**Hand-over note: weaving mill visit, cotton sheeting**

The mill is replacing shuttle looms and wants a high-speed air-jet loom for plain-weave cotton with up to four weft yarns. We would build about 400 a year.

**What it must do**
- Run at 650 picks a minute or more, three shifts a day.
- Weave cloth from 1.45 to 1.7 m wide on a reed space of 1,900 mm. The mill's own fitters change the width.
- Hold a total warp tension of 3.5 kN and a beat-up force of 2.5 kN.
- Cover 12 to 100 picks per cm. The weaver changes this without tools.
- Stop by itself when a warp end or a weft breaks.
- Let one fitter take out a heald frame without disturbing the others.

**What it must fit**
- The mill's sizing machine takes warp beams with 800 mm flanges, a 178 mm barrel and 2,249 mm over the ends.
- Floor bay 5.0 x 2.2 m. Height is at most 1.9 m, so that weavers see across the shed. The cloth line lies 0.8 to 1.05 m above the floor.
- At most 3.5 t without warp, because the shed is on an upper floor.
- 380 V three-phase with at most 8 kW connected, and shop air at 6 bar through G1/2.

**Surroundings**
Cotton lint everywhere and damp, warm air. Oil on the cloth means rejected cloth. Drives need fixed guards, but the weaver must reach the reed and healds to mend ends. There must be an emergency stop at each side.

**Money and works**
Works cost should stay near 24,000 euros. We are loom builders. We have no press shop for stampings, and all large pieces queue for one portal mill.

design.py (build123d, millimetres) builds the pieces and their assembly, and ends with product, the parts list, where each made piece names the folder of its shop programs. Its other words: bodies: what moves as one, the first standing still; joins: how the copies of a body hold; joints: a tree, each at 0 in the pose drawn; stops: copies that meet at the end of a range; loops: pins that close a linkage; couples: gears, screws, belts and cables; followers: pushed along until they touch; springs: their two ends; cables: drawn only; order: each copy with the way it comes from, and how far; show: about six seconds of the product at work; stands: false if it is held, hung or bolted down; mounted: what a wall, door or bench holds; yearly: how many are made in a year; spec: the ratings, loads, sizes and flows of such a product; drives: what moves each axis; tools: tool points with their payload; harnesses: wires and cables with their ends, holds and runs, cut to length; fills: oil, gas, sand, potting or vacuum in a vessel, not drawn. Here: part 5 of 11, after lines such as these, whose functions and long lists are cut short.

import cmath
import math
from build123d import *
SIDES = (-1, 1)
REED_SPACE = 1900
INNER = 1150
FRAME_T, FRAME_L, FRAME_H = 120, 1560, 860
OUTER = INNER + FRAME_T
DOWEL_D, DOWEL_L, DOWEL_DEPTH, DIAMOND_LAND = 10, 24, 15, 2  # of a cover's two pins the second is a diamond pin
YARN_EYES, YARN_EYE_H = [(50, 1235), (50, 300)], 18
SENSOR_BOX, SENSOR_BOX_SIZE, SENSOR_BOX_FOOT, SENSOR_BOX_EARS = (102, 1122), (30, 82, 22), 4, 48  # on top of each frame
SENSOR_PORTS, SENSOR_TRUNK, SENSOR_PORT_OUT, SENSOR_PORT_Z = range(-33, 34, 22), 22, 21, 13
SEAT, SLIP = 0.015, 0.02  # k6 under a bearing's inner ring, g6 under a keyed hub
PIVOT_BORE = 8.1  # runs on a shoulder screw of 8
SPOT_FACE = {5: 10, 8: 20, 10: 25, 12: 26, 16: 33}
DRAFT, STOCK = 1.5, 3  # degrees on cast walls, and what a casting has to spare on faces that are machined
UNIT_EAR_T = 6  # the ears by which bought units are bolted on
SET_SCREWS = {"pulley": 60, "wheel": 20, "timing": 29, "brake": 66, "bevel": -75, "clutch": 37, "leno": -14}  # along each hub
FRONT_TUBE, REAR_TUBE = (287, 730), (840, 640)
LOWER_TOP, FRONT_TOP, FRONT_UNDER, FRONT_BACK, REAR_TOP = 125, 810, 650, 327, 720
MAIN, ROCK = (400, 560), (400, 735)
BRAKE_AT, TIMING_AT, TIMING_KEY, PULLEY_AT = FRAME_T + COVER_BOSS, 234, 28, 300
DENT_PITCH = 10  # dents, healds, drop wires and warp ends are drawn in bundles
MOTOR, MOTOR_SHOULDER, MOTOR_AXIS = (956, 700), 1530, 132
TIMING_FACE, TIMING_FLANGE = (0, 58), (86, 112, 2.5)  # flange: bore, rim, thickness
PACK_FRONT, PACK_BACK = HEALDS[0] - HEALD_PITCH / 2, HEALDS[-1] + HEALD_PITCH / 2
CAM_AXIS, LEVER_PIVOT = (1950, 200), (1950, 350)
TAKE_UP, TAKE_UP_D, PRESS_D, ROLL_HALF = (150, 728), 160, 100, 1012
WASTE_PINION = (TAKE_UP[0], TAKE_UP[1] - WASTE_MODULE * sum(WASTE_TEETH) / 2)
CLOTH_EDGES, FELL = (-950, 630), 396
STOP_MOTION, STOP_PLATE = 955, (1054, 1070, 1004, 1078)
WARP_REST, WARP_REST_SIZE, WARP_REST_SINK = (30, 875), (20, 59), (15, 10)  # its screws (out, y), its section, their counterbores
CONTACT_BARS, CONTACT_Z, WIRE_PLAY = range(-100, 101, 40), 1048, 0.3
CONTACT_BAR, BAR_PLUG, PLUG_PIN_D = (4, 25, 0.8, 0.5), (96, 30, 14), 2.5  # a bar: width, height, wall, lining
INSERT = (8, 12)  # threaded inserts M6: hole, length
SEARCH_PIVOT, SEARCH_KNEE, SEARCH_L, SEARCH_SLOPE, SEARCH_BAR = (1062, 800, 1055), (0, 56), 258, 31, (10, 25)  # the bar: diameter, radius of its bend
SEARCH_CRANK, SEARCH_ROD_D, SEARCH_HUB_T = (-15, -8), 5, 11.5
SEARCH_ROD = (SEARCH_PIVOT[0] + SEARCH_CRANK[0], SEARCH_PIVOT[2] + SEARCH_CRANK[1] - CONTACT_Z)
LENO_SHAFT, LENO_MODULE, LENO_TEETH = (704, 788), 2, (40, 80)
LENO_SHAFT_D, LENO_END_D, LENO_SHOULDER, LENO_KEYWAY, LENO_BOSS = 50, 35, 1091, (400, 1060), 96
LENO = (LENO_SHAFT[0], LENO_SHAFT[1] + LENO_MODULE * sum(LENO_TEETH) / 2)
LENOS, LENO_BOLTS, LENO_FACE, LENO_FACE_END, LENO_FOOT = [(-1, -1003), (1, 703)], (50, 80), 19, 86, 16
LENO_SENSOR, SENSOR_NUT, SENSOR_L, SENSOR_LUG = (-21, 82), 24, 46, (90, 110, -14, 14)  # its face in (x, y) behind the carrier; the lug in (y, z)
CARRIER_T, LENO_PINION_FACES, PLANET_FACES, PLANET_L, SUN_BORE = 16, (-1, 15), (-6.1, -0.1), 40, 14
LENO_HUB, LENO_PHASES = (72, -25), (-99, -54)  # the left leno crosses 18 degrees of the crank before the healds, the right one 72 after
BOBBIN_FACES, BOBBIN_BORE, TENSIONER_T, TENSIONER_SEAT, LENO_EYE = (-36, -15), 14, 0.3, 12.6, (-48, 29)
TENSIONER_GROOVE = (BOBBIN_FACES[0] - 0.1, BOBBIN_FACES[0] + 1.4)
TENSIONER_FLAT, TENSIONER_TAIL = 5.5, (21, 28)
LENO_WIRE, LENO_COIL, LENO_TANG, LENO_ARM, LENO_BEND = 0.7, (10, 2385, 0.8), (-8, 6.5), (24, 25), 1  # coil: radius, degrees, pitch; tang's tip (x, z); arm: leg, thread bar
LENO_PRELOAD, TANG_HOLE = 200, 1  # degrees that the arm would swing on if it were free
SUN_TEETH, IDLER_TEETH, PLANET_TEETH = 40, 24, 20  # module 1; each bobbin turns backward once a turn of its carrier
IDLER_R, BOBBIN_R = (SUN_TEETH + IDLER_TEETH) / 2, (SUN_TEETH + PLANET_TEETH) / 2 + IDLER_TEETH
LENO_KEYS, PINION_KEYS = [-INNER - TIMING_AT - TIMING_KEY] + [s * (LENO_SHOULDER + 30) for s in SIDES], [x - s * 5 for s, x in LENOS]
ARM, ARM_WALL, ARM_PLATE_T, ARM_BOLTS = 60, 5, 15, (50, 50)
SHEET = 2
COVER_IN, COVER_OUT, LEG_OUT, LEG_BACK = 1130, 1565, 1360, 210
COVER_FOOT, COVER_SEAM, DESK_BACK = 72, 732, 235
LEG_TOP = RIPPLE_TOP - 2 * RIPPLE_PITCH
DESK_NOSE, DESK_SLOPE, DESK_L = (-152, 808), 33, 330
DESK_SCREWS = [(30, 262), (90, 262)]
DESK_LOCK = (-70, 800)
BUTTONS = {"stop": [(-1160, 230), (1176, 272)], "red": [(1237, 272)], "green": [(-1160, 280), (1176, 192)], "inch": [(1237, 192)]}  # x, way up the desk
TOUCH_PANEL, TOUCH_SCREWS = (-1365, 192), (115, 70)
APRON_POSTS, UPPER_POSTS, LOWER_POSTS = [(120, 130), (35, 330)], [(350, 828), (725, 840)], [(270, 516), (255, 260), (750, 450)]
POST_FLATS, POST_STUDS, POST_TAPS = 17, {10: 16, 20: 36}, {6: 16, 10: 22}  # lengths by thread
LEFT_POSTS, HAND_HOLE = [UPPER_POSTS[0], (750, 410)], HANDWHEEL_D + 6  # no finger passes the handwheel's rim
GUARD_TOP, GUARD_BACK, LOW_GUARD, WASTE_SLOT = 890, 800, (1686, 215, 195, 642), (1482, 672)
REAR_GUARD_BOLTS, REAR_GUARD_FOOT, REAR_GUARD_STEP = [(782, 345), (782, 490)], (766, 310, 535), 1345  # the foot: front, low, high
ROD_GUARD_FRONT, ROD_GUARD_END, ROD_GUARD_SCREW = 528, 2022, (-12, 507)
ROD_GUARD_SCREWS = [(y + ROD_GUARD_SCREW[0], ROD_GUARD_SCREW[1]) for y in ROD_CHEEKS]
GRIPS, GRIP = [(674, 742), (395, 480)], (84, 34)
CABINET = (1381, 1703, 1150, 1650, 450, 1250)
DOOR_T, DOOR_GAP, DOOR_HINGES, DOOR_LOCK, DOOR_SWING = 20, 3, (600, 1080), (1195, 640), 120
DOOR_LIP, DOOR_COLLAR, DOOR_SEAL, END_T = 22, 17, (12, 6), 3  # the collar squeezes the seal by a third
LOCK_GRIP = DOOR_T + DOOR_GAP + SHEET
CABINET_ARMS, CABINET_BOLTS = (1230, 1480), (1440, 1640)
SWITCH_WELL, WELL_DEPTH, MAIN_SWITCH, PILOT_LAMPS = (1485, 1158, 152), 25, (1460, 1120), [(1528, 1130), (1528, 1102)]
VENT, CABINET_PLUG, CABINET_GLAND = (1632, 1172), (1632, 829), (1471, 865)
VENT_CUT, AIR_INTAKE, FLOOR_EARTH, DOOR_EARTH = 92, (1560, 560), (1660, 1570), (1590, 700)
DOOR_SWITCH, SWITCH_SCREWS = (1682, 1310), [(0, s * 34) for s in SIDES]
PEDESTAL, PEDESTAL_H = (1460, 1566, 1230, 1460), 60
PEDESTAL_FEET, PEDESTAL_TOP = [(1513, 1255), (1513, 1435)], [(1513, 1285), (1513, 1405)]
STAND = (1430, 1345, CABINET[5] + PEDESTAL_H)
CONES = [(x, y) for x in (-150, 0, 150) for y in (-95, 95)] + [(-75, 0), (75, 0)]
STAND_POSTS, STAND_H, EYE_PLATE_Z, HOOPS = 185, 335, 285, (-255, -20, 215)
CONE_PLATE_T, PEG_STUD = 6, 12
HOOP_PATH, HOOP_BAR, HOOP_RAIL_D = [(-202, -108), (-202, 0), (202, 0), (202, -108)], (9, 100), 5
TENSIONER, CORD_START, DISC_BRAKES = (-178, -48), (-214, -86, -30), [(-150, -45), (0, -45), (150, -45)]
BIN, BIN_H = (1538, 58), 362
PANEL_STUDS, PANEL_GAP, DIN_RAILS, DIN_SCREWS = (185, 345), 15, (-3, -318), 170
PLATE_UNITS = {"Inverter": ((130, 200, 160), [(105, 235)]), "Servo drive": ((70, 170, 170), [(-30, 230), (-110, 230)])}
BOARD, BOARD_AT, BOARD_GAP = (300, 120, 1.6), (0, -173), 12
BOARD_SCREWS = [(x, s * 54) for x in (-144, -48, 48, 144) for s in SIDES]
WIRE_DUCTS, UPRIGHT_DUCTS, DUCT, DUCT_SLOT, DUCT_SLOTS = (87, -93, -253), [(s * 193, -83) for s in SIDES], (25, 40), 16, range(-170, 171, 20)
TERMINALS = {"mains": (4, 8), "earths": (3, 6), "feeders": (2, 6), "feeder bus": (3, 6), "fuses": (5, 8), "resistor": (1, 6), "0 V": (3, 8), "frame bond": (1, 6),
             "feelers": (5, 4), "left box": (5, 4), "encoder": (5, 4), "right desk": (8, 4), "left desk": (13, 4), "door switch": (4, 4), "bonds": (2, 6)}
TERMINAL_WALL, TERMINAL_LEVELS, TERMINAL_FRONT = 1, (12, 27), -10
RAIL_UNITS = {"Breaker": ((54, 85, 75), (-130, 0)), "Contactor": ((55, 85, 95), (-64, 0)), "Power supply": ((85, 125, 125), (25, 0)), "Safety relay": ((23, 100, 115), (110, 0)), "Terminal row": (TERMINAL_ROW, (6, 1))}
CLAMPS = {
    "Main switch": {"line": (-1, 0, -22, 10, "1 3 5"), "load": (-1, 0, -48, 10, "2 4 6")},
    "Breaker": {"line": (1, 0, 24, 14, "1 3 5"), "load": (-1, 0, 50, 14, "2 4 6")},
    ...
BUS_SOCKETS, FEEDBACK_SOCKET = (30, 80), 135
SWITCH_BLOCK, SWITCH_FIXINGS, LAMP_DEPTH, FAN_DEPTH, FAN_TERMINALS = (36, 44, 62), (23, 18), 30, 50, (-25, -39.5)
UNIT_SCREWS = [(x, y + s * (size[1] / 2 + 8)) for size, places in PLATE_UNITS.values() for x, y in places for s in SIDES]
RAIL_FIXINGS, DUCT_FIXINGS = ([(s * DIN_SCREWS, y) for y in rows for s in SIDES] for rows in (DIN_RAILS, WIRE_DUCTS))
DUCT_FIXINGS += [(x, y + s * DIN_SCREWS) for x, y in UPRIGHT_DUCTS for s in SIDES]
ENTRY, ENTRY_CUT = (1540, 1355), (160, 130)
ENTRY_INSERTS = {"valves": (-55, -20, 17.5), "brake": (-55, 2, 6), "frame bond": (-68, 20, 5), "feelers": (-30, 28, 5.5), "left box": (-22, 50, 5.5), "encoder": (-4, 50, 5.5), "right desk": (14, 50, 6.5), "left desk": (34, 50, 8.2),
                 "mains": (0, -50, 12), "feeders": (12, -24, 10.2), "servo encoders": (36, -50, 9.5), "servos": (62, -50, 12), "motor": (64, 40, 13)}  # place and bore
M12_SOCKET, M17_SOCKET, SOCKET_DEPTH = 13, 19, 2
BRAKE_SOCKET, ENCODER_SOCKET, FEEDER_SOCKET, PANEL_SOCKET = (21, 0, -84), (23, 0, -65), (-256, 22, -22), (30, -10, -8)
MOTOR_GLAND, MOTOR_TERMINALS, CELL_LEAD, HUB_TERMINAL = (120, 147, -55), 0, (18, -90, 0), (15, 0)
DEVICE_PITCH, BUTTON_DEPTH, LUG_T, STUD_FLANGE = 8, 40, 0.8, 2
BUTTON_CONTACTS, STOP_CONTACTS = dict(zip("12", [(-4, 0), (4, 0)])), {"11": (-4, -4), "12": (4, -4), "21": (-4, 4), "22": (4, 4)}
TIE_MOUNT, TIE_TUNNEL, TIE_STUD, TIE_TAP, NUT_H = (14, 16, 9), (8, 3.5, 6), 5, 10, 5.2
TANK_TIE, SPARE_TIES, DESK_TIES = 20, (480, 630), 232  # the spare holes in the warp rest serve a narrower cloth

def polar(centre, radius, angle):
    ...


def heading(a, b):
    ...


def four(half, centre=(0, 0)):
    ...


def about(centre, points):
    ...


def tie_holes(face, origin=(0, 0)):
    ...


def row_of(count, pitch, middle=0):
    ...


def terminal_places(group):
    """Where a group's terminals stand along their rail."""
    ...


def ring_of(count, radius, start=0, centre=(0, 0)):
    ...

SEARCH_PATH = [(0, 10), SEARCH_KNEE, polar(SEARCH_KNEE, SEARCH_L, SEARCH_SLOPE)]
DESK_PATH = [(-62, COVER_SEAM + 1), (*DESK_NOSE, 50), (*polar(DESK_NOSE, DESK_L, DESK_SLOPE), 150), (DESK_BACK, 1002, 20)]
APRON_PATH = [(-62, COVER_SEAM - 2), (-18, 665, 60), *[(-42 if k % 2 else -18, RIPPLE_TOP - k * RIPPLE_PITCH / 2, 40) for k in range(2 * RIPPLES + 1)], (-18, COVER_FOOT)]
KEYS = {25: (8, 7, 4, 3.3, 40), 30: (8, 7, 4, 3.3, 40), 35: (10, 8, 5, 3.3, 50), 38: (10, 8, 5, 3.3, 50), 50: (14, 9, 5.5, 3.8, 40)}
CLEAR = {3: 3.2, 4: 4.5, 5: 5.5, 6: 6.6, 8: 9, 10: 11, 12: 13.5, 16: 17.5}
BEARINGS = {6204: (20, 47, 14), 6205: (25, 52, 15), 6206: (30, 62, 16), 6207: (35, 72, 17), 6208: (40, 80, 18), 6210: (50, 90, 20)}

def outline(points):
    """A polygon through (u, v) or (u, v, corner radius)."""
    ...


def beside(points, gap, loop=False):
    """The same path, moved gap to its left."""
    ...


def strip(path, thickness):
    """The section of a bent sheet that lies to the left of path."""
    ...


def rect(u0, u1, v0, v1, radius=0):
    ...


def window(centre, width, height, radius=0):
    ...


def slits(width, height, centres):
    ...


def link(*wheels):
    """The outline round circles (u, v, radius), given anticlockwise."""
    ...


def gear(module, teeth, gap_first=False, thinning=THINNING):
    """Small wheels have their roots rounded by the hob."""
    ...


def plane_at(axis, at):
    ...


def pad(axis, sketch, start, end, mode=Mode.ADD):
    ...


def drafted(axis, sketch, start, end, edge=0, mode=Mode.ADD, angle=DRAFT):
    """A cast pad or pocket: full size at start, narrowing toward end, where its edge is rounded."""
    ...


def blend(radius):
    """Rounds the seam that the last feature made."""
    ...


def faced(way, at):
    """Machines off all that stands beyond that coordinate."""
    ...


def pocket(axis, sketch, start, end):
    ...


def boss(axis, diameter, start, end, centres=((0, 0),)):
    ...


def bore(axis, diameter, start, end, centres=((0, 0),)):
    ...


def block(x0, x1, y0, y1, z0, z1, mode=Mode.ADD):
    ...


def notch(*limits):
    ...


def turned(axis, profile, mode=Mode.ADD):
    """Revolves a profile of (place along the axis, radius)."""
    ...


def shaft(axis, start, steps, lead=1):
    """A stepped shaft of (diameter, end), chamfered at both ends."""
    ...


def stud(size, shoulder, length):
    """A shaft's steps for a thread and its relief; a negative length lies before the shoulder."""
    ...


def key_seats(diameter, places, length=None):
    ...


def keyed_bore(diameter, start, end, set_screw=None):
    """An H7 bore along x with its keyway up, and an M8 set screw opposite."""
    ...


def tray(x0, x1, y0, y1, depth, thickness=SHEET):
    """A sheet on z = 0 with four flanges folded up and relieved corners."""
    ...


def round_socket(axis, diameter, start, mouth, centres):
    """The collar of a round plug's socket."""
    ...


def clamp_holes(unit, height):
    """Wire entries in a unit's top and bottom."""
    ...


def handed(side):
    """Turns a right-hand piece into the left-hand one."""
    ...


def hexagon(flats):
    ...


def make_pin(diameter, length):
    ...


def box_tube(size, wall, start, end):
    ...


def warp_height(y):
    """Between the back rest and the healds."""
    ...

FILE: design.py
def make_search_blade():
    """The inner electrode. It stands proud of the channel, so a fallen drop wire bridges the two; slid along, its teeth shake that wire."""
    _, height, wall, lining = CONTACT_BAR
    start, end, low = -SEARCH_PIVOT[0] + 2, SEARCH_PIVOT[0] - 6, wall + lining + 0.05 - height / 2
    teeth = [(x, 10 if k % 2 else 13) for k, x in enumerate(range(-REED_SPACE // 2, REED_SPACE // 2 + 1, DENT_PITCH))]
    with BuildPart() as part:
        pad("y", outline([(end, low), (start, low), (start, 13.8), (-1000, 13.8), *teeth, (1000, 13.8), (end, 13.8)]), -0.65, 0.65)
        pocket("y", link((*SEARCH_ROD, 2.6), (SEARCH_ROD[0], SEARCH_ROD[1] - 6, 2.6)).moved(Pos(0, 0.5)), -1, 1)
    return part.part


def make_drop_wires():
    """One row; each wire hangs by its eye on a warp end at z = 0, and leans with its long slot on the contact bar."""
    slope, side = heading((0, warp_height(0)), (1, warp_height(1))), CONTACT_BAR[0] / 2 + WIRE_PLAY
    with BuildPart() as part:
        pad("x", rect(-5.5, 5.5, -16, 164, 3), CLOTH_EDGES[0] + 2, CLOTH_EDGES[1] - 2)
        pocket("x", outline([(-side, 92), (side, 92), (side, 160), (-side, 156)]), -1000, 1000)  # the slanted top tips a fallen wire against the channel
        pocket("y", slits(4, 100, [(x, 34) for x in range(*CLOTH_EDGES, DENT_PITCH)[1:]]), -6, 6)
        with Locations([Rot(slope, 0, 0) * Pos(x + DENT_PITCH / 2, 0, -3.7) for x in range(*CLOTH_EDGES, DENT_PITCH)]):
            Box(4.4, 16, 8, mode=Mode.SUBTRACT)
    return part.part


def make_warp_rest():
    """Carries the lower sheet of the open shed, so that its drop wires stay off the contact bars; z = 0 on the side frames."""
    (width, height), (sink, depth), half = WARP_REST_SIZE, WARP_REST_SINK, INNER + 2 * WARP_REST[0]
    screws = [(s * (INNER + WARP_REST[0]), 0) for s in SIDES]
    with BuildPart() as part:
        pad("x", outline([(-width / 2, 0, 1), (width / 2, 0, 1), (width / 2, height, 8), (-width / 2, height, 8)]), -half, half)
        bore("z", CLEAR[8], 0, height, screws)
        bore("z", sink, height - depth, height, screws)
        bore("z", 6, 0, TIE_TAP, tie_holes("warp rest", (0, WARP_REST[1])) + [(x, 0) for x in SPARE_TIES])
    return part.part


def make_search_hub():
    with BuildPart() as part:
        boss("y", 44, -SEARCH_HUB_T, 0)
        bore("y", PIVOT_BORE, -SEARCH_HUB_T, 0)
        bore("y", SEARCH_ROD_D, -SEARCH_HUB_T, 0, [SEARCH_CRANK])
        pocket("y", link(*[(*polar((0, 0), 15, angle), 2.3) for angle in (-90, -110)]), -SEARCH_HUB_T, 0)  # the stop pin's slot
        bore("z", 10, 10, 22, [(0, -SEARCH_HUB_T / 2)])
        bore("y", 3, -SEARCH_HUB_T, 0, [HUB_TERMINAL])
    return part.part


def make_search_rod():
    return make_pin(SEARCH_ROD_D + 0.03, STOP_MOTION + CONTACT_BARS[-1] - SEARCH_PIVOT[1] + SEARCH_HUB_T + 8)


def bent_rod(plane, path, diameter, radius):
    with BuildLine(plane) as line:
        FilletPolyline(*path, radius=radius)
    with BuildSketch(Plane(line.wire() @ 0, z_dir=line.wire() % 0)) as section:
        Circle(diameter / 2)
    sweep(section.sketch, line.wire())


def make_search_lever():
    with BuildPart() as part:
        bent_rod(Plane.XZ, SEARCH_PATH, *SEARCH_BAR)
    return part.part


def make_ball_knob():
    with BuildPart() as part:
        Sphere(16)
        bore("z", 9.92, -16, 0)
    return part.part


def make_stop_lamp():
    with BuildPart() as part:
        turned("z", [(-12, 0), (-12, 4), (0, 4), (0, 17), (56, 17, 10), (56, 0)])
    return part.part


def make_leno_shaft():
    """The right pinion slides along the long keyway with the cloth's width."""
    width, seat, slip = BEARINGS[6207][2], LENO_END_D + SEAT, LENO_END_D - SLIP
    left = [(slip, -OUTER), (seat, width - OUTER), (slip, -INNER - width), (seat, -INNER), (LENO_END_D, -LENO_SHOULDER)]
    with BuildPart() as part:
        shaft("x", -INNER - TIMING_AT - TIMING_FACE[1], [*left, (LENO_SHAFT_D, LENO_SHOULDER), (LENO_END_D, INNER), (seat, INNER + width)])  # shaft seats 6207
        key_seats(LENO_END_D, LENO_KEYS)
        key_seats(LENO_SHAFT_D, PINION_KEYS[:1])
        key_seats(LENO_SHAFT_D, [sum(LENO_KEYWAY) / 2], LENO_KEYWAY[1] - LENO_KEYWAY[0])
    return part.part


def make_leno_pinion():
    with BuildPart() as part:
        pad("x", gear(LENO_MODULE, LENO_TEETH[0], gap_first=True), *LENO_PINION_FACES)
        boss("x", *LENO_HUB, LENO_PINION_FACES[0])
        keyed_bore(LENO_SHAFT_D, LENO_HUB[1], LENO_PINION_FACES[1])
        bore("z", 8, 0, LENO_HUB[0], [(SET_SCREWS["leno"], 0)])  # the set screw jams the key in its long keyway
    return part.part


def make_leno_carrier():
    with BuildPart() as part:
        pad("x", gear(LENO_MODULE, LENO_TEETH[1]), 0, CARRIER_T)
        bore("x", 41, 0, CARRIER_T)
        bore("x", 46.92, 0, 14)  # housing seat 6204
        bore("x", INSERT[0], 0, CARRIER_T, ring_of(2, IDLER_R, 90) + ring_of(2, BOBBIN_R, 90))
    return part.part


def make_leno_sun():
    """Pressed on the stud, its hub holds the carrier's bearing."""
    with BuildPart() as part:
        pad("x", gear(1, SUN_TEETH), PLANET_FACES[0] - 2, -1)
        boss("x", 26, -1, 0)
        bore("x", SUN_BORE, -10, 0)
    return part.part


def make_leno_idler():
    with BuildPart() as part:
        pad("x", gear(1, IDLER_TEETH, gap_first=True), *PLANET_FACES)
        bore("x", PIVOT_BORE, *PLANET_FACES)
    return part.part


def make_leno_planet():
    """Its sleeve is the bobbin's spindle, with a groove and a flat for the tensioner, and a hole for the spring's tang."""
    start, end = TENSIONER_GROOVE
    with BuildPart() as part:
        shaft("x", 0.1 - PLANET_L, [(BOBBIN_BORE - 0.1, start), (TENSIONER_SEAT, end), (BOBBIN_BORE - 0.1, BOBBIN_FACES[1]), (17, PLANET_FACES[1])], 0.5)
        pad("x", gear(1, PLANET_TEETH), *PLANET_FACES)
        bore("x", PIVOT_BORE, -PLANET_L, 0)
        notch(-PLANET_L, end, -BOBBIN_BORE, -TENSIONER_FLAT, -BOBBIN_BORE, BOBBIN_BORE)
        bore("z", TANG_HOLE, 0, BOBBIN_BORE, [(LENO_TANG[0], -LENO_BEND)])
    return part.part


def make_leno_tensioner():
    """Spring leaf, clipped on a planet: it holds and brakes the bobbin, and its arm leads the thread off through two eyes. Its tail stops the spring's arm."""
    face, (tip, reach) = BOBBIN_FACES[0] - 0.1, LENO_EYE
    with BuildPart() as part:
        pad("y", strip([(face, -TENSIONER_TAIL[1]), (face, reach, 4 * TENSIONER_T), (tip - 4, reach)], -TENSIONER_T), -4, 4)
        boss("x", 20, face, face + TENSIONER_T)
        bore("x", TENSIONER_SEAT - 0.05, face, face + TENSIONER_T)
        block(face, face + TENSIONER_T, -TENSIONER_SEAT / 2, -TENSIONER_FLAT, -4, 4)
        notch(face, face + TENSIONER_T, 0, 10, -5.75, 5.75)
        notch(face, face + TENSIONER_T, -4, LENO_WIRE / 2, *[-z for z in TENSIONER_TAIL])
        bore("x", 3, face, face + TENSIONER_T, [(0, reach - 5)])
        bore("z", 3, reach, reach + TENSIONER_T, [(tip, 0)])
    return part.part


def leno_arm():
    """The plane of a leno spring's arm, from the coil's end: x along its leg, y along its thread bar."""
    radius, degrees, pitch = LENO_COIL
    return Plane((LENO_TANG[0] - pitch * degrees / 360, *polar((0, 0), radius, 90 - degrees)), (0, *polar((0, 0), 1, -degrees)), (0, *polar((0, 0), 1, 90 - degrees)))


def make_leno_spring():
    """Sprung tension arm: it takes up the thread's slack, and swings out to the sensor when the thread breaks."""
    (radius, degrees, pitch), (x, tip), (leg, bar) = LENO_COIL, LENO_TANG, LENO_ARM
    coil = (x - pitch * degrees / 360 - LENO_WIRE / 2, x + LENO_WIRE / 2)
    with BuildPart() as part:
        boss("x", 2 * radius + LENO_WIRE, *coil)
        bore("x", 2 * radius - LENO_WIRE, *coil)
        bent_rod(plane_at("x", x), [(-LENO_BEND, tip), (-LENO_BEND, radius), (LENO_BEND / 2, radius)], LENO_WIRE - SLIP, LENO_BEND)
        bent_rod(leno_arm(), [(0, 0), (leg, 0), (leg, bar)], LENO_WIRE - SLIP, LENO_BEND)
    return part.part

def leno_bracket_casting():
    y, z = REAR_TUBE[0] - LENO[0], REAR_TOP - LENO[1]
    drafted("x", outline([(y - 24, z), (y + 24, z), (y + 24, z + 70, 40), (114, 26, 10), (0, 26, 20), (-34, -8, 20), (y - 24, z + 50, 20)]), LENO_FACE - STOCK, 35, 2)
    drafted("x", rect(y - 27, y + 27, z - STOCK - 2, z + LENO_FOOT + STOCK + 1, 4), LENO_FACE - STOCK, 95)
    blend(3)
    drafted("x", rect(*SENSOR_LUG, 4), LENO_FACE, LENO_SENSOR[0] - 14, 2)
    blend(3)


def make_leno_bracket(side):
    """Origin on the carrier's inner face."""
    z, bolts = REAR_TOP - LENO[1], [(out, REAR_TUBE[0] - LENO[0]) for out in LENO_BOLTS]
    with BuildPart() as part:
        leno_bracket_casting()
        notch(0, LENO_FACE, -50, LENO_FACE_END, z, 50)
        faced("-z", z)
        bore("x", 20, LENO_FACE, 35)
        bore("y", 12, *SENSOR_LUG[:2], [(LENO_SENSOR[0], 0)])  # M12 x 1
        bore("y", 20, LENO_SENSOR[1] + SENSOR_NUT, SENSOR_LUG[1], [(LENO_SENSOR[0], 0)])
        bore("z", CLEAR[10], z, z + LENO_FOOT, bolts)
        bore("z", SPOT_FACE[10], z + LENO_FOOT, 0, bolts)
        handed(side)
    return part.part


def make_leno_sensor():
    with BuildPart() as part:
        shaft("z", 0, [(12, 40), (10, SENSOR_L)], 0.5)
        pad("z", hexagon(17), SENSOR_NUT, SENSOR_NUT + 4)
    return part.part


def make_leno_stud():
    with BuildPart() as part:
        shaft("x", -9, [(SUN_BORE + 0.04, 0), (20 + SEAT, 14), (26, LENO_FACE), (20.04, 35)])  # shaft seat 6204
    return part.part


def make_leno_bobbin():
    """Turns on its planet as the cloth draws the thread off; the tensioner rubs on its rim."""
    (outer, inner), hole = BOBBIN_FACES, BOBBIN_BORE / 2
    with BuildPart() as part:
        turned("x", [(inner, hole), (inner, 22), (inner - 3, 22), (inner - 3, 12), (outer + 3, 12), (outer + 3, 22), (outer, 22), (outer, 19), (outer + 0.5, 19), (outer + 0.5, hole)])
    return part.part


# ---------------------------------------------------------------- covers and guards
# Sheets are drawn in the loom's y and z. Wraps have x = 0 at the frame's inner face, cheeks on their own face.

def make_post(length, across=POST_FLATS, size=10, screw=6):
    """Hexagon stand-off with a stud of that size for the frame, and tapped for a screw."""
    with BuildPart() as part:
        shaft("z", -POST_STUDS[size], [*stud(size, 0, -POST_STUDS[size]), (size, length)])
        pad("z", hexagon(across), 0, length)
        bore("z", screw, length - POST_TAPS[screw], length)
    return part.part


def make_apron(side):
    """Rippled front; the right one is cut away over the waste bin."""
    with BuildPart() as part:
        pad("x", strip(APRON_PATH, SHEET), COVER_IN - INNER, COVER_OUT - INNER)
        if side > 0:
            notch(LEG_OUT - INNER, COVER_OUT - INNER, -60, 0, 0, LEG_TOP)
        handed(side)
    return part.part


def make_apron_cheek(back, low=COVER_FOOT, high=COVER_SEAM, screws=()):
    edge = beside(APRON_PATH, SHEET)
    with BuildPart() as part:
        pad("x", outline([*edge, (back, COVER_FOOT), (back, edge[0][1])]), 0, SHEET)
        block(0, SHEET, -100, back, low, high, Mode.INTERSECT)
        if screws:
            bore("x", CLEAR[6], 0, SHEET, screws)
    return part.part


def make_leg_cheek():
    """Open to the rear round the shafts of the waste wheels."""
    with BuildPart() as part:
        add(make_apron_cheek(LEG_BACK, screws=APRON_POSTS))
        for (y, z), half in ((TAKE_UP, 24), (WASTE_PINION, 14)):
            pocket("x", rect(y - half, LEG_BACK + half, z - half, z + half, 12), 0, SHEET)
    return part.part


def on_desk(x, way, height=0):
    """A place on the desks' slope, with z out of it."""
    return Pos(x, *polar(DESK_NOSE, way, DESK_SLOPE)) * Rot(DESK_SLOPE, 0, 0) * Pos(0, 0, height)


def make_desk(side):
    """Round nose, slope and back, with a foot on the side frame."""
    with BuildPart() as part:
        pad("x", strip([*DESK_PATH, (DESK_BACK, FRAME_H + SHEET, SHEET), (278, FRAME_H + SHEET)], -SHEET), COVER_IN - INNER, COVER_OUT - INNER)
        for x0, x1 in ((COVER_IN - INNER, 5), (FRAME_T - 5, COVER_OUT - INNER)):
            notch(x0, x1, DESK_BACK - 10, 300, FRAME_H - 5, GUARD_TOP)
        bore("z", CLEAR[6], FRAME_H, FRAME_H + SHEET, DESK_SCREWS)
        with Locations(*[on_desk(abs(x) - INNER, way) for places in BUTTONS.values() for x, way in places if x * side > 0]):
            Cylinder(11.25, 10, mode=Mode.SUBTRACT)  # 22 hole
        if side < 0:
            with Locations(on_desk(-TOUCH_PANEL[0] - INNER, TOUCH_PANEL[1])):
                Box(120, 60, 10, mode=Mode.SUBTRACT)
                with Locations(*four(TOUCH_SCREWS)):
                    Cylinder(CLEAR[6] / 2, 10, mode=Mode.SUBTRACT)
        handed(side)
    return part.part


def make_desk_cheek(outer):
    under = [(100, 807, 15), (60, 748, 15), (0, COVER_SEAM + 2.5)] if outer else [(-2, 828, 12), (-2, COVER_SEAM + 2.5)]
    with BuildPart() as part:
        pad("x", outline([*beside([*DESK_PATH, (DESK_BACK, 815 if outer else 895)], -SHEET), *under]), 0, SHEET)
        if outer:
            bore("x", 22.5, 0, SHEET, [DESK_LOCK])
    return part.part


def make_button_plate():
    """Origin on the desk's nose line, x = 0 at the frame's inner face."""
    with BuildPart() as part:
        pad("z", rect(-10, 124, 138, 296, 5), 0, 1)
        bore("z", 22.5, 0, 1, [(x - INNER, way) for places in BUTTONS.values() for x, way in places if x > 0])  # 22 hole
    return part.part


def make_button(kind):
    """22 device; z = 0 under its bezel."""
    heads = {"stop": [(16, 11), (16, 20), (30, 20, 9), (30, 0)], "flat": [(10, 11, 1), (10, 0)], "plug": [(4, 9), (4, 0)]}
    with BuildPart() as part:
        turned("z", [(-14 if kind == "plug" else -BUTTON_DEPTH, 0), (-14 if kind == "plug" else -BUTTON_DEPTH, 11), (0, 11), (0, 15), (7, 15, 2), (7, 11), *heads.get(kind, heads["flat"])])
        if kind == "selector":
            pad("y", rect(-3.5, 3.5, 8, 26, 2), -11, 11)
        if kind != "plug":
            bore("z", 3.5, -BUTTON_DEPTH, SOCKET_DEPTH - BUTTON_DEPTH, (STOP_CONTACTS if kind == "stop" else BUTTON_CONTACTS).values())
    return part.part


def make_touch_panel():
    with BuildPart() as part:
        pad("z", window((0, 0), 290, 205, 10), 0, 16)
        chamfer(part.faces().sort_by(Axis.Z)[-1].edges(), 4)
        notch(-115, 115, -76, 76, 14.5, 16)
        bore("z", 6, 0, 12, four(TOUCH_SCREWS))
        pad("z", window(PANEL_SOCKET[:2], 40, 16, 2), PANEL_SOCKET[2], 0)  # its header stands through the desk
        pocket("z", window(PANEL_SOCKET[:2], 24, 7), PANEL_SOCKET[2], PANEL_SOCKET[2] + SOCKET_DEPTH)
    return part.part


def make_grip():
    """Recessed handle, snapped into a guard; x = 0 on the sheet's outer face."""
    with BuildPart() as part:
        pad("x", window((0, 0), GRIP[0] + 6, GRIP[1] + 6, 4), 0, 1.5)
        pad("x", window((0, 0), GRIP[0] - 0.2, GRIP[1] - 0.2, 3), -20, 0)
        for s in SIDES:
            pad("y", outline([(-SHEET, s * 16), (-SHEET, s * 17.5), (-8, s * 16)]), -10, 10)
        pocket("x", window((0, 0), GRIP[0] - 3, GRIP[1] - 3, 2), -18.5, 1.5)
    return part.part


UPPER_GUARD_PATH = [(DESK_BACK + 2, LOW_GUARD[3]), (DESK_BACK + 2, GUARD_TOP, 4), (GUARD_BACK, GUARD_TOP, 20), (1095, 812, 30), (1095, 580)]
LEFT_GUARD_PATH = [(DESK_BACK + 45, 230), (DESK_BACK + 45, FRAME_H - 2, 4), (GUARD_BACK, FRAME_H - 2, 20), (GUARD_BACK, 230)]
LOW_GUARD_PATH = [(LOW_GUARD[1] + 28, LOW_GUARD[2]), (LOW_GUARD[1], LOW_GUARD[2], 25), (LOW_GUARD[1], LOW_GUARD[3], 25), (GUARD_BACK, LOW_GUARD[3])]
ROD_GUARD_PATH = [(0, LOW_GUARD[3]), (ROD_GUARD_END - LOW_GUARD[0], LOW_GUARD[3] - 6, 35), (ROD_GUARD_END - LOW_GUARD[0], 535)]


def make_upper_guard():
    with BuildPart() as part:
        pad("x", strip(UPPER_GUARD_PATH, -SHEET), FRAME_T + 2, COVER_OUT - INNER)
        notch(MOTOR_SHOULDER - 5 - INNER, COVER_OUT - INNER, GUARD_BACK, 1200, 500, 900)
        pocket("y", window((WASTE_SLOT[0] - INNER, WASTE_SLOT[1]), 14, 44, 5), DESK_BACK, DESK_BACK + 10)  # the waste selvedge's slot
    return part.part


def make_upper_cheek():
    with BuildPart() as part:
        pad("x", outline([*beside(UPPER_GUARD_PATH, -SHEET)[:2], (GUARD_BACK - 3, GUARD_TOP - SHEET), (GUARD_BACK - 3, LOW_GUARD[3])]), 0, SHEET)
        pocket("x", window(GRIPS[0], *GRIP, 3), 0, SHEET)
        bore("x", CLEAR[6], 0, SHEET, UPPER_POSTS)
    return part.part


def make_pulley_cheek():
    edge = beside(UPPER_GUARD_PATH, -SHEET)
    with BuildPart() as part:
        pad("x", outline([(GUARD_BACK - 20, GUARD_TOP - SHEET), *edge[2:], (GUARD_BACK - 20, edge[-1][1])]), 0, SHEET)
        pocket("x", link((*MOTOR, 25), (MOTOR[0], 500, 25)), 0, SHEET)
    return part.part


def make_left_guard():
    with BuildPart() as part:
        pad("x", strip(LEFT_GUARD_PATH, -SHEET), INNER - COVER_OUT, -FRAME_T - 2)
    return part.part


def make_controller_board():
    with BuildPart() as part:
        pad("z", window((0, 0), *BOARD[:2]), 0, BOARD[2])
        bore("z", CLEAR[3], 0, BOARD[2], BOARD_SCREWS)
    return part.part


def make_board_spacer():
    with BuildPart() as part:
        boss("z", 3, -6, 0)
        pad("z", hexagon(5.5), 0, BOARD_GAP)
        bore("z", 3, BOARD_GAP - 7, BOARD_GAP)
    return part.part


def make_wire_duct():
    half, height = DUCT[0] / 2, DUCT[1]
    with BuildPart() as part:
        pad("x", strip([(-half, height), (-half, 0), (half, 0), (half, height)], 1), -DIN_SCREWS - 7, DIN_SCREWS + 7)
        pocket("y", slits(DUCT_SLOT, height, [(x, height / 2 + 5) for x in DUCT_SLOTS]), -half, half)
        bore("z", CLEAR[5], 0, 1, [(s * DIN_SCREWS, 0) for s in SIDES])
    return part.part


def make_left_guard_cheek():
    with BuildPart() as part:
        pad("x", outline(beside(LEFT_GUARD_PATH, -SHEET)), 0, SHEET)
        bore("x", CLEAR[6], 0, SHEET, LEFT_POSTS)
        bore("x", HAND_HOLE, 0, SHEET, [MAIN])
    return part.part


def make_lower_guard():
    with BuildPart() as part:
        pad("x", strip(LOW_GUARD_PATH, -SHEET), LEG_OUT + 2 - INNER, LOW_GUARD[0] - INNER)
        notch(0, COVER_OUT - SHEET - INNER, DESK_BACK + 12, 900, 600, 700)
    return part.part


def make_lower_cheek():
    with BuildPart() as part:
        pad("x", outline([*beside(LOW_GUARD_PATH, -SHEET)[1:], (GUARD_BACK, LOW_GUARD[2] + SHEET)]), 0, SHEET)
        pocket("x", window(GRIPS[1], *GRIP, 3), 0, SHEET)
        pocket("x", rect(PACK_FRONT, PACK_BACK + 10, 100, 570, 10), 0, SHEET)  # pull rods
        bore("x", 90, 0, SHEET, [(MAIN[0], CAM_AXIS[1])])
        bore("x", CLEAR[6], 0, SHEET, LOWER_POSTS + ROD_GUARD_SCREWS)
    return part.part


def make_rear_guard():
    """Shuts the lower guard's back under the V-belts; cables pass below its foot. x = 0 on the side frame."""
    front, low, high = REAR_GUARD_FOOT
    back, step, belts, end = GUARD_BACK + 1 + SHEET, REAR_GUARD_STEP - OUTER, MOTOR_SHOULDER - 3 - OUTER, LOW_GUARD[0] - OUTER
    with BuildPart() as part:
        pad("z", strip([(0, front), (0, back, 2 * SHEET), (end, back)], -SHEET), low, high)
        block(step, end, back - SHEET, back, LOW_GUARD[2] + SHEET, low)
        block(belts, end, back - SHEET, back, high, LOW_GUARD[3])
        bore("x", CLEAR[8], 0, SHEET, REAR_GUARD_BOLTS)
    return part.part


def make_rod_guard():
    """x = 0 on the lower guard."""
    with BuildPart() as part:
        pad("y", strip(ROD_GUARD_PATH, -SHEET), ROD_GUARD_FRONT, GUARD_BACK)
    return part.part


def make_rod_guard_cheek():
    with BuildPart() as part:
        pad("y", outline([(0, LOW_GUARD[3] - SHEET), *beside(ROD_GUARD_PATH, -SHEET)[1:], (264, 535, 10), (148, 461, 20), (0, 424)]), 0, SHEET)
        y, z = ROD_GUARD_SCREW
        notch(0, 8, 0, SHEET, z - 43, z + 43)
        pad("z", strip([(10, SHEET), (0, SHEET, 2 * SHEET), (0, 2 * y)], SHEET), z - 40, z + 40)
        bore("x", CLEAR[6], 0, SHEET, [ROD_GUARD_SCREW])
    return part.part


def make_waste_bin():
    with BuildPart() as part:
        for inset, mode in ((0, Mode.ADD), (2.5, Mode.SUBTRACT)):
            loft([Pos(0, 0, z) * window((0, 0), w - 2 * inset, d - 2 * inset, 36 - inset).face() for z, w, d in ((inset, 272, 190), (BIN_H, 316, 232))], mode=mode)
            if not inset:
                fillet(part.faces().sort_by(Axis.Z)[0].edges(), 5)
                pad("z", window((0, 0), 338, 254, 44), BIN_H - 14, BIN_H)
                fillet(part.faces().sort_by(Axis.Z)[-1].edges(), 5)
    return part.part


# ---------------------------------------------------------------- cabinet and cone stand

def make_cable_entry():
    """Snaps into the floor and grips each cable in a rubber insert; z = 0 under the floor."""
    width, depth = ENTRY_CUT
    with BuildPart() as part:
        pad("z", window((0, 0), width + 14, depth + 14, 8), -17, 0)
        pad("z", window((0, 0), width - 0.2, depth - 0.2, 4), 0, END_T + 7)
        for s in SIDES:
            pad("y", outline([(s * (width / 2 - 1), END_T), (s * (width / 2 + 0.5), END_T), (s * (width / 2 - 1), END_T + 6)]), -20, 20)
        for x, y, diameter in ENTRY_INSERTS.values():
            bore("z", diameter, -17, END_T + 7, [(x, y)])
    return part.part


def make_cabinet_arm():
    with BuildPart() as part:
        box_tube((ARM, ARM), 5, ARM_PLATE_T, CABINET[1] - 20 - OUTER)
        bore("z", 8, 0, ARM, [(x - OUTER, 0) for x in CABINET_BOLTS])
        bore("z", 6, -ARM, 0, tie_holes("front arm", (OUTER, CABINET_ARMS[0])))
    return part.part


def make_cabinet_shell():
    """Front, inner side and back in one sheet, with a lip and collar for the door's seal; origin at the lower front corner."""
    x, _, y, _, z, _ = CABINET
    width, depth, height = CABINET[1] - x, CABINET[3] - y, CABINET[5] - z
    front = [(width + DOOR_COLLAR, DOOR_LIP), (width, DOOR_LIP, SHEET), (width, 0, 2 * SHEET), (0, 0, 2 * SHEET)]
    with BuildPart() as part:
        pad("z", strip(front + [(u, depth - v, *radius) for u, v, *radius in front[::-1]], -SHEET), 0, height)
        for end in (0, height - DOOR_GAP - SHEET):  # the door's rim passes over the collar's ends
            notch(width - SHEET, width + DOOR_COLLAR, DOOR_LIP - SHEET, depth - DOOR_LIP + SHEET, end, end + DOOR_GAP + SHEET)
        for (u, v), size, wall in ((SWITCH_WELL[:2], SWITCH_WELL[2], 0), (VENT, VENT_CUT, 0), (AIR_INTAKE, VENT_CUT, depth - SHEET)):
            pocket("y", window((u - x, v - z), size, size, 1), wall, wall + SHEET)
        bore("y", 22.5, 0, SHEET, about((-x, -z), [CABINET_PLUG, CABINET_GLAND]))
        bore("x", CLEAR[6], 0, SHEET, four(PANEL_STUDS, (depth / 2, height / 2)))
    return part.part


def cabinet_end(way):
    """A plate that is welded into the shell, with lip and collar folded up (1) or down (-1); z = 0 on its outer face."""
    width, depth, edge = CABINET[1] - CABINET[0], CABINET[3] - CABINET[2], DOOR_LIP + SHEET + 0.5
    pad("z", rect(SHEET, width - SHEET, SHEET, depth - SHEET, SHEET), 0, way * END_T)
    pocket("z", rect(width - 3 * END_T, width + 5, edge - END_T, depth - edge + END_T, 1), 0, way * END_T)  # bend reliefs
    pad("y", strip([(SHEET, 0), (width, 0, 2 * END_T), (width, way * DOOR_LIP, END_T), (width + DOOR_COLLAR, way * DOOR_LIP)], way * END_T), edge, depth - edge)


def make_cabinet_floor():
    back = (-CABINET[0], -CABINET[2])
    with BuildPart() as part:
        cabinet_end(1)
        bore("z", CLEAR[8], 0, END_T, about(back, [(x, y) for x in CABINET_BOLTS for y in CABINET_ARMS]))
        pocket("z", window(*about(back, [ENTRY]), *ENTRY_CUT, 4), 0, END_T)
        bore("z", 5, 0, END_T, about(back, about(DOOR_SWITCH, SWITCH_SCREWS)))
        bore("z", 6, 0, END_T, about(back, tie_holes("floor")))
    return part.part


def make_cabinet_roof():
    with BuildPart() as part:
        cabinet_end(-1)
        bore("z", CLEAR[6], -END_T, 0, about((-CABINET[0], -CABINET[2]), PEDESTAL_FEET))
    return part.part


def make_door_seal():
    """Lies as the door does."""
    height, width = CABINET[5] - CABINET[4], CABINET[3] - CABINET[2]
    with BuildPart() as part:
        for side, mode in zip(SIDES, (Mode.ADD, Mode.SUBTRACT)):
            inset = 2 * DOOR_LIP + SHEET + side * DOOR_SEAL[0]
            pad("z", window((0, 0), height - inset, width - inset, 3), SHEET, SHEET + DOOR_SEAL[1], mode)
    return part.part


def make_door_switch():
    with BuildPart() as part:
        pad("z", window((0, 0), 22, 80, 3), 0, UNIT_EAR_T)
        pad("z", window((0, 0), 22, 52, 3), UNIT_EAR_T, 62)
        bore("z", CLEAR[5], 0, UNIT_EAR_T, SWITCH_SCREWS)
    return part.part


def make_door_magnet():
    with BuildPart() as part:
        pad("z", window((0, 0), 24, 52, 3), 0, 24)
    return part.part


def make_weld_stud():
    with BuildPart() as part:
        shaft("z", 0, [(14, STUD_FLANGE), (6, 14)], 0.5)
    return part.part


def make_cabinet_door():
    """Lies face down: x up the door, y along it, from its middle."""
    half_h, half_w = (CABINET[5] - CABINET[4]) / 2, (CABINET[3] - CABINET[2]) / 2
    with BuildPart() as part:
        tray(-half_h, half_h, -half_w, half_w, DOOR_T)
        bore("z", 22.5, 0, SHEET, [(DOOR_LOCK[1] - CABINET[4] - half_h, DOOR_LOCK[0] - CABINET[2] - half_w)])
    return part.part


def make_hinge_half(way):
    """Weld-on hinge: the half with the pin (-1) or the one on the door (1)."""
    with BuildPart() as part:
        boss("z", 12, 0, way * 30)
        block(way * 2, way * 18, -8, -4, 0, way * 30)
        if way < 0:
            boss("z", 6, 0, 20)
            with Locations(Rot(0, 0, DOOR_SWING)):  # the stop for the door's leaf
                block(0, 14, -4, 2, -10, -1)
                block(6.5, 14, -4, 2, -1, 12)
        else:
            bore("z", 6.1, 0, 22)
    return part.part


def make_lock_body():
    with BuildPart() as part:
        turned("z", [(0.2 - LOCK_GRIP, 6.1), (0.2 - LOCK_GRIP, 11), (0, 11), (0, 14), (4, 13), (4, 6.1)])
    return part.part


def make_lock_cam():
    with BuildPart() as part:
        boss("z", 12, -LOCK_GRIP, 4.2)
        block(-4, 4, -4, 4, -LOCK_GRIP - 2.8, -LOCK_GRIP)
        pad("x", rect(-16, 16, 4.2, 22, 4), -3, 3)
        bore("z", 5, -LOCK_GRIP - 3, 10 - LOCK_GRIP)
    return part.part


def make_lock_tongue():
    with BuildPart() as part:
        pad("z", link((0, 0, 9), (28, 0, 8)), -LOCK_GRIP - 3, -LOCK_GRIP)
        notch(-4, 4, -4, 4, -LOCK_GRIP - 3, -LOCK_GRIP)
    return part.part


def make_switch_well():
    """Lies on its back: x across, y up, from its middle."""
    half, back = SWITCH_WELL[2] / 2 + SHEET, (-SWITCH_WELL[0], -SWITCH_WELL[1])
    with BuildPart() as part:
        tray(-half, half, -half, half, WELL_DEPTH)
        pocket("z", window(*about(back, [MAIN_SWITCH]), SWITCH_BLOCK[0] + 0.5, SWITCH_BLOCK[1] + 0.5, 2), 0, SHEET)
        bore("z", CLEAR[3], 0, SHEET, about(back, four(SWITCH_FIXINGS, MAIN_SWITCH)))
        bore("z", 16.2, 0, SHEET, about(back, PILOT_LAMPS))
    return part.part


def make_main_switch():
    """Its contact block passes the well, and four screws hold its plate from behind."""
    with BuildPart() as part:
        pad("z", window((0, 0), *SWITCH_BLOCK[:2], 3), -SWITCH_BLOCK[2], 0)
        pad("z", window((0, 0), 56, 56, 4), 0, 12)
        boss("z", 38, 12, 17)
        pad("z", window((0, 0), 10, 44, 3), 17, 32)
        bore("z", 3, 0, 7, four(SWITCH_FIXINGS))
        clamp_holes("Main switch", SWITCH_BLOCK[1])
    return part.part


def make_pilot_lamp():
    with BuildPart() as part:
        turned("z", [(-LAMP_DEPTH, 0), (-LAMP_DEPTH, 8), (0, 8), (0, 10), (10, 10, 5), (10, 0)])
        bore("z", 3.5, -LAMP_DEPTH, SOCKET_DEPTH - LAMP_DEPTH, [(u, 0) for u in row_of(2, DEVICE_PITCH)])
    return part.part


def make_filter(depth, fan=False):
    """Snaps into its cut-out; z = 0 on the sheet."""
    half = VENT_CUT / 2
    with BuildPart() as part:
        pad("z", window((0, 0), 118, 118, 5), 0, 7)
        pad("z", window((0, 0), VENT_CUT - 0.2, VENT_CUT - 0.2, 1), -depth, 0)
        for s in SIDES:
            pad("y", outline([(s * (half - 1), -SHEET), (s * (half + 0.5), -SHEET), (s * (half - 1), -9)]), -10, 10)
        pocket("z", window((0, 0), VENT_CUT - 3, VENT_CUT - 3), -depth, 0)
        pocket("z", slits(VENT_CUT - 6, 5, [(0, y) for y in range(-40, 41, 10)]), 0, 7)
        if fan:
            pad("z", window(FAN_TERMINALS, 20, 11), -depth, 14 - depth)
            bore("z", 3.5, -depth, SOCKET_DEPTH - depth, about(FAN_TERMINALS, [(u, 0) for u in row_of(2, DEVICE_PITCH)]))
    return part.part


def make_gland():
    with BuildPart() as part:
        turned("z", [(-12, 0), (-12, 11), (0, 11), (0, 12), (24, 12, 5), (24, 0)])
        pad("z", hexagon(27), 0, 6)
        bore("z", 13, -12, 24)
    return part.part


def make_sensor_box():
    """Four sensor sockets look toward -x, the multicore's toward +x."""
    width, length, height = SENSOR_BOX_SIZE
    with BuildPart() as part:
        pad("z", window((0, 0), width, 2 * SENSOR_BOX_EARS + 16, 6), 0, SENSOR_BOX_FOOT)
        pad("z", window((0, 0), width, length, 3), SENSOR_BOX_FOOT, height)
        round_socket("x", M12_SOCKET, 0, -SENSOR_PORT_OUT, [(y, SENSOR_PORT_Z) for y in SENSOR_PORTS])
        round_socket("x", M12_SOCKET, 0, SENSOR_PORT_OUT, [(SENSOR_TRUNK, SENSOR_PORT_Z)])
        bore("z", CLEAR[6], 0, SENSOR_BOX_FOOT, [(0, s * SENSOR_BOX_EARS) for s in SIDES])
    return part.part


def make_mounting_plate():
    """x along the cabinet's depth, y up, from its middle."""
    with BuildPart() as part:
        pad("z", window((0, 0), 420, 720, 5), 0, 3)
        bore("z", CLEAR[6], 0, 3, four(PANEL_STUDS))
        bore("z", 5, 0, 3, UNIT_SCREWS + RAIL_FIXINGS + DUCT_FIXINGS)
        bore("z", 3, 0, 3, about(BOARD_AT, BOARD_SCREWS))
        bore("z", 6, 0, 3, tie_holes("plate"))
    return part.part


def make_plate_unit(name):
    """A drive with a lug above and below, its terminals underneath and two bus sockets on top."""
    width, height, depth = PLATE_UNITS[name][0]
    with BuildPart() as part:
        pad("z", window((0, 0), width, height + 32, 3), 0, 3)
        pad("z", window((0, 0), width, height, 3), 3, depth)
        notch(-width / 2 + 8, width / 2 - 8, height / 2 - 45, height / 2 - 15, depth - 2, depth)
        bore("z", CLEAR[5], 0, 3, [(0, s * (height / 2 + 8)) for s in SIDES])
        clamp_holes(name, height)
        pocket("y", slits(12, 9, [(0, z) for z in BUS_SOCKETS]), height / 2 - SOCKET_DEPTH, height / 2)
        if name == "Servo drive":
            pocket("y", window((0, FEEDBACK_SOCKET), 18, 9, 2), -height / 2, SOCKET_DEPTH - height / 2)
    return part.part


def make_din_rail():
    """DIN rail 35 x 7.5."""
    with BuildPart() as part:
        pad("x", strip([(-17.5, 6.5), (-13.5, 6.5), (-13.5, 0), (13.5, 0), (13.5, 6.5), (17.5, 6.5)], 1), -DIN_SCREWS - 10, DIN_SCREWS + 10)
        bore("z", CLEAR[5], 0, 1, [(s * DIN_SCREWS, 0) for s in SIDES])
    return part.part


def make_rail_unit(name):
    """A device that clips on the DIN rail. The terminals take the cabinet's wires on two levels from above, the loom's from the front."""
    width, height, depth = RAIL_UNITS[name][0]
    with BuildPart() as part:
        pad("x", outline([(-height / 2, 3), (height / 2, 3), (height / 2, depth - 18), (22, depth - 18), (22, depth), (-22, depth), (-22, depth - 18), (-height / 2, depth - 18)]), -width / 2, width / 2)
        notch(-width, width, -16.5, 16.5, 3, 7.5)
        notch(-width, width, -17.5, 17.5, 6.5, 7.5)
        if name in CLAMPS:
            clamp_holes(name, height)
        else:
            places = [u for group in TERMINALS for u in terminal_places(group)]
            pocket("y", slits(3, 3, [(u, level) for u in places for level in TERMINAL_LEVELS]), height / 2 - SOCKET_DEPTH, height / 2)
            pocket("z", slits(3, 3, [(u, TERMINAL_FRONT) for u in places]), depth - SOCKET_DEPTH, depth)
    return part.part


def make_pedestal():
    """Origin under the cone stand's middle, on the cabinet's roof."""
    back = (-STAND[0], -STAND[1])
    y0, y1 = PEDESTAL[2] - STAND[1], PEDESTAL[3] - STAND[1]
    with BuildPart() as part:
        pad("x", strip([(y0 + 40, 0), (y0, 0, 6), (y0, PEDESTAL_H, 6), (y1, PEDESTAL_H, 6), (y1, 0, 6), (y1 - 40, 0)], -3), PEDESTAL[0] - STAND[0], PEDESTAL[1] - STAND[0])
        bore("z", 6, 0, 3, about(back, PEDESTAL_FEET))
        bore("z", 6, PEDESTAL_H - 3, PEDESTAL_H, about(back, PEDESTAL_TOP))
        bore("z", 20, PEDESTAL_H - 3, PEDESTAL_H, CONES[-1:])  # clears a peg's stud
    return part.part


def make_cone_plate():
    with BuildPart() as part:
        pad("z", window((0, 0), 400, 240, 15), 0, CONE_PLATE_T)
        bore("z", 6, 0, CONE_PLATE_T, CONES)
        bore("z", CLEAR[6], 0, CONE_PLATE_T, about((-STAND[0], -STAND[1]), PEDESTAL_TOP) + [(s * STAND_POSTS, 0) for s in SIDES] + [TENSIONER])
    return part.part


def make_peg(diameter, height):
    with BuildPart() as part:
        shaft("z", -PEG_STUD, [*stud(6, 0, -PEG_STUD), (diameter, height)], 0.6)
    return part.part


def make_cone():
    with BuildPart() as part:
        turned("z", [(0, 7.2), (0, 44, 4), (146, 35, 8), (146, 14), (154, 13), (154, 7.2)])
    return part.part


def make_eye_plate():
    with BuildPart() as part:
        pad("z", rect(-240, 215, -95, 95, 10), 0, 3)
        bore("z", 10, 0, 3, [(s * STAND_POSTS, 0) for s in SIDES])
        bore("z", 8, 0, 3, [(x, 0.8 * y) for x, y in CONES])
        bore("z", 6, 0, 3, DISC_BRAKES)
    return part.part


def make_disc_brake():
    with BuildPart() as part:
        turned("z", [(-6, 0), (-6, 3), (0, 3), (0, 11), (8, 11), (14, 3), (38, 2), (38, 0)])
    return part.part


def make_yarn_eye():
    with BuildPart() as part:
        shaft("z", -10, [(6, 0), (12, 4)], 0.5)
        pad("x", link((0, YARN_EYE_H, 10), (0, 6, 4)), -2, 2)
        bore("x", 12, -2, 2, [(0, YARN_EYE_H)])
    return part.part


def make_hoop_rail():
    return make_pin(HOOP_RAIL_D, HOOPS[-1] - HOOPS[0] + 16)


def make_hoop():
    with BuildPart() as part:
        bent_rod(Plane.YZ, HOOP_PATH, *HOOP_BAR)
    return part.part

def make_cord_tensioner():
    """Hangs under the cone plate's corner."""
    with BuildPart() as part:
        pad("z", rect(-85, 20, -60, 12, 8), -8, 0)
        boss("z", 36, -30, -8, [(-6, -38), (-54, -38)])
        bore("z", 6, -8, 0)
    return part.part


# ---------------------------------------------------------------- places

def facing(side):
    """Turns a piece's +x outward on that side."""
    return Rot(0, 0, 90 - 90 * side)


def outboard(side, out, at=(0, 0)):
    return Pos(side * (INNER + out), *at) * facing(side)


def seats(way, at, places=((0, 0),)):
    """Places on the plane at that coordinate, with z (a screw's head) pointing that way."""
    turn = {"+x": Rot(0, 90, 0), "-x": Rot(0, -90, 0), "+y": Rot(-90, 0, 0), "-y": Rot(90, 0, 0), "+z": Rot(0, 0, 0), "-z": Rot(180, 0, 0)}[way]
    return [Pos({"x": (at, u, v), "y": (u, at, v), "z": (u, v, at)}[way[1]]) * turn for u, v in places]


def within(parents, children):
    return [parent * child for parent in parents for child in children]


def key_at(diameter, x):
    return Pos(x, 0, diameter / 2 - KEYS[diameter][2])


def set_screw_at(diameter, hub, start=0):
    return Pos(start + SET_SCREWS[hub], 0, -diameter / 2 - 10) * Rot(180, 0, 0)


def in_layer(y, at, angle=0):
    """A place in one heald frame's plane of links."""
    return Pos(at[0], y, at[1]) * Rot(0, -angle, 0)


def leno_carrier(index):
    side, x = LENOS[index]
    return Pos(x, *LENO) * Rot(LENO_PHASES[index], 0, 0) * facing(side)


def on_carrier(index, turn, radius):
    return leno_carrier(index) * Rot(turn, 0, 0) * Pos(0, 0, radius)


def on_planet(index, turn):
    """The planets are meshed so that their eyes point outward when the bobbins stand one above the other."""
    return on_carrier(index, turn, BOBBIN_R) * Rot(-2 * LENOS[index][0] * LENO_PHASES[index], 0, 0)


def servo_seat(worm):
    return Pos(worm[2], worm[0], worm[1] + 30)


def outward(side, out, places):
    """Places on a plane beside that side frame, with z pointing away from the loom's middle."""
    return seats("+x" if side > 0 else "-x", side * (INNER + out), places)


def inward(side, out, places):
    return seats("-x" if side > 0 else "+x", side * (INNER + out), places)


def diamond_pin_at(side, pins):
    """The second of a cover's pins, with its lands across the line to the first."""
    return Plane((side * (OUTER + 1 - DOWEL_DEPTH), *pins[1]), (0, *polar((0, 0), 1, heading(*pins))), (side, 0, 0)).location


def both_sides(places_of, *sizes):
    """The left side's places, then the right side's."""
    return [place for s in SIDES for place in places_of(s, *sizes)]
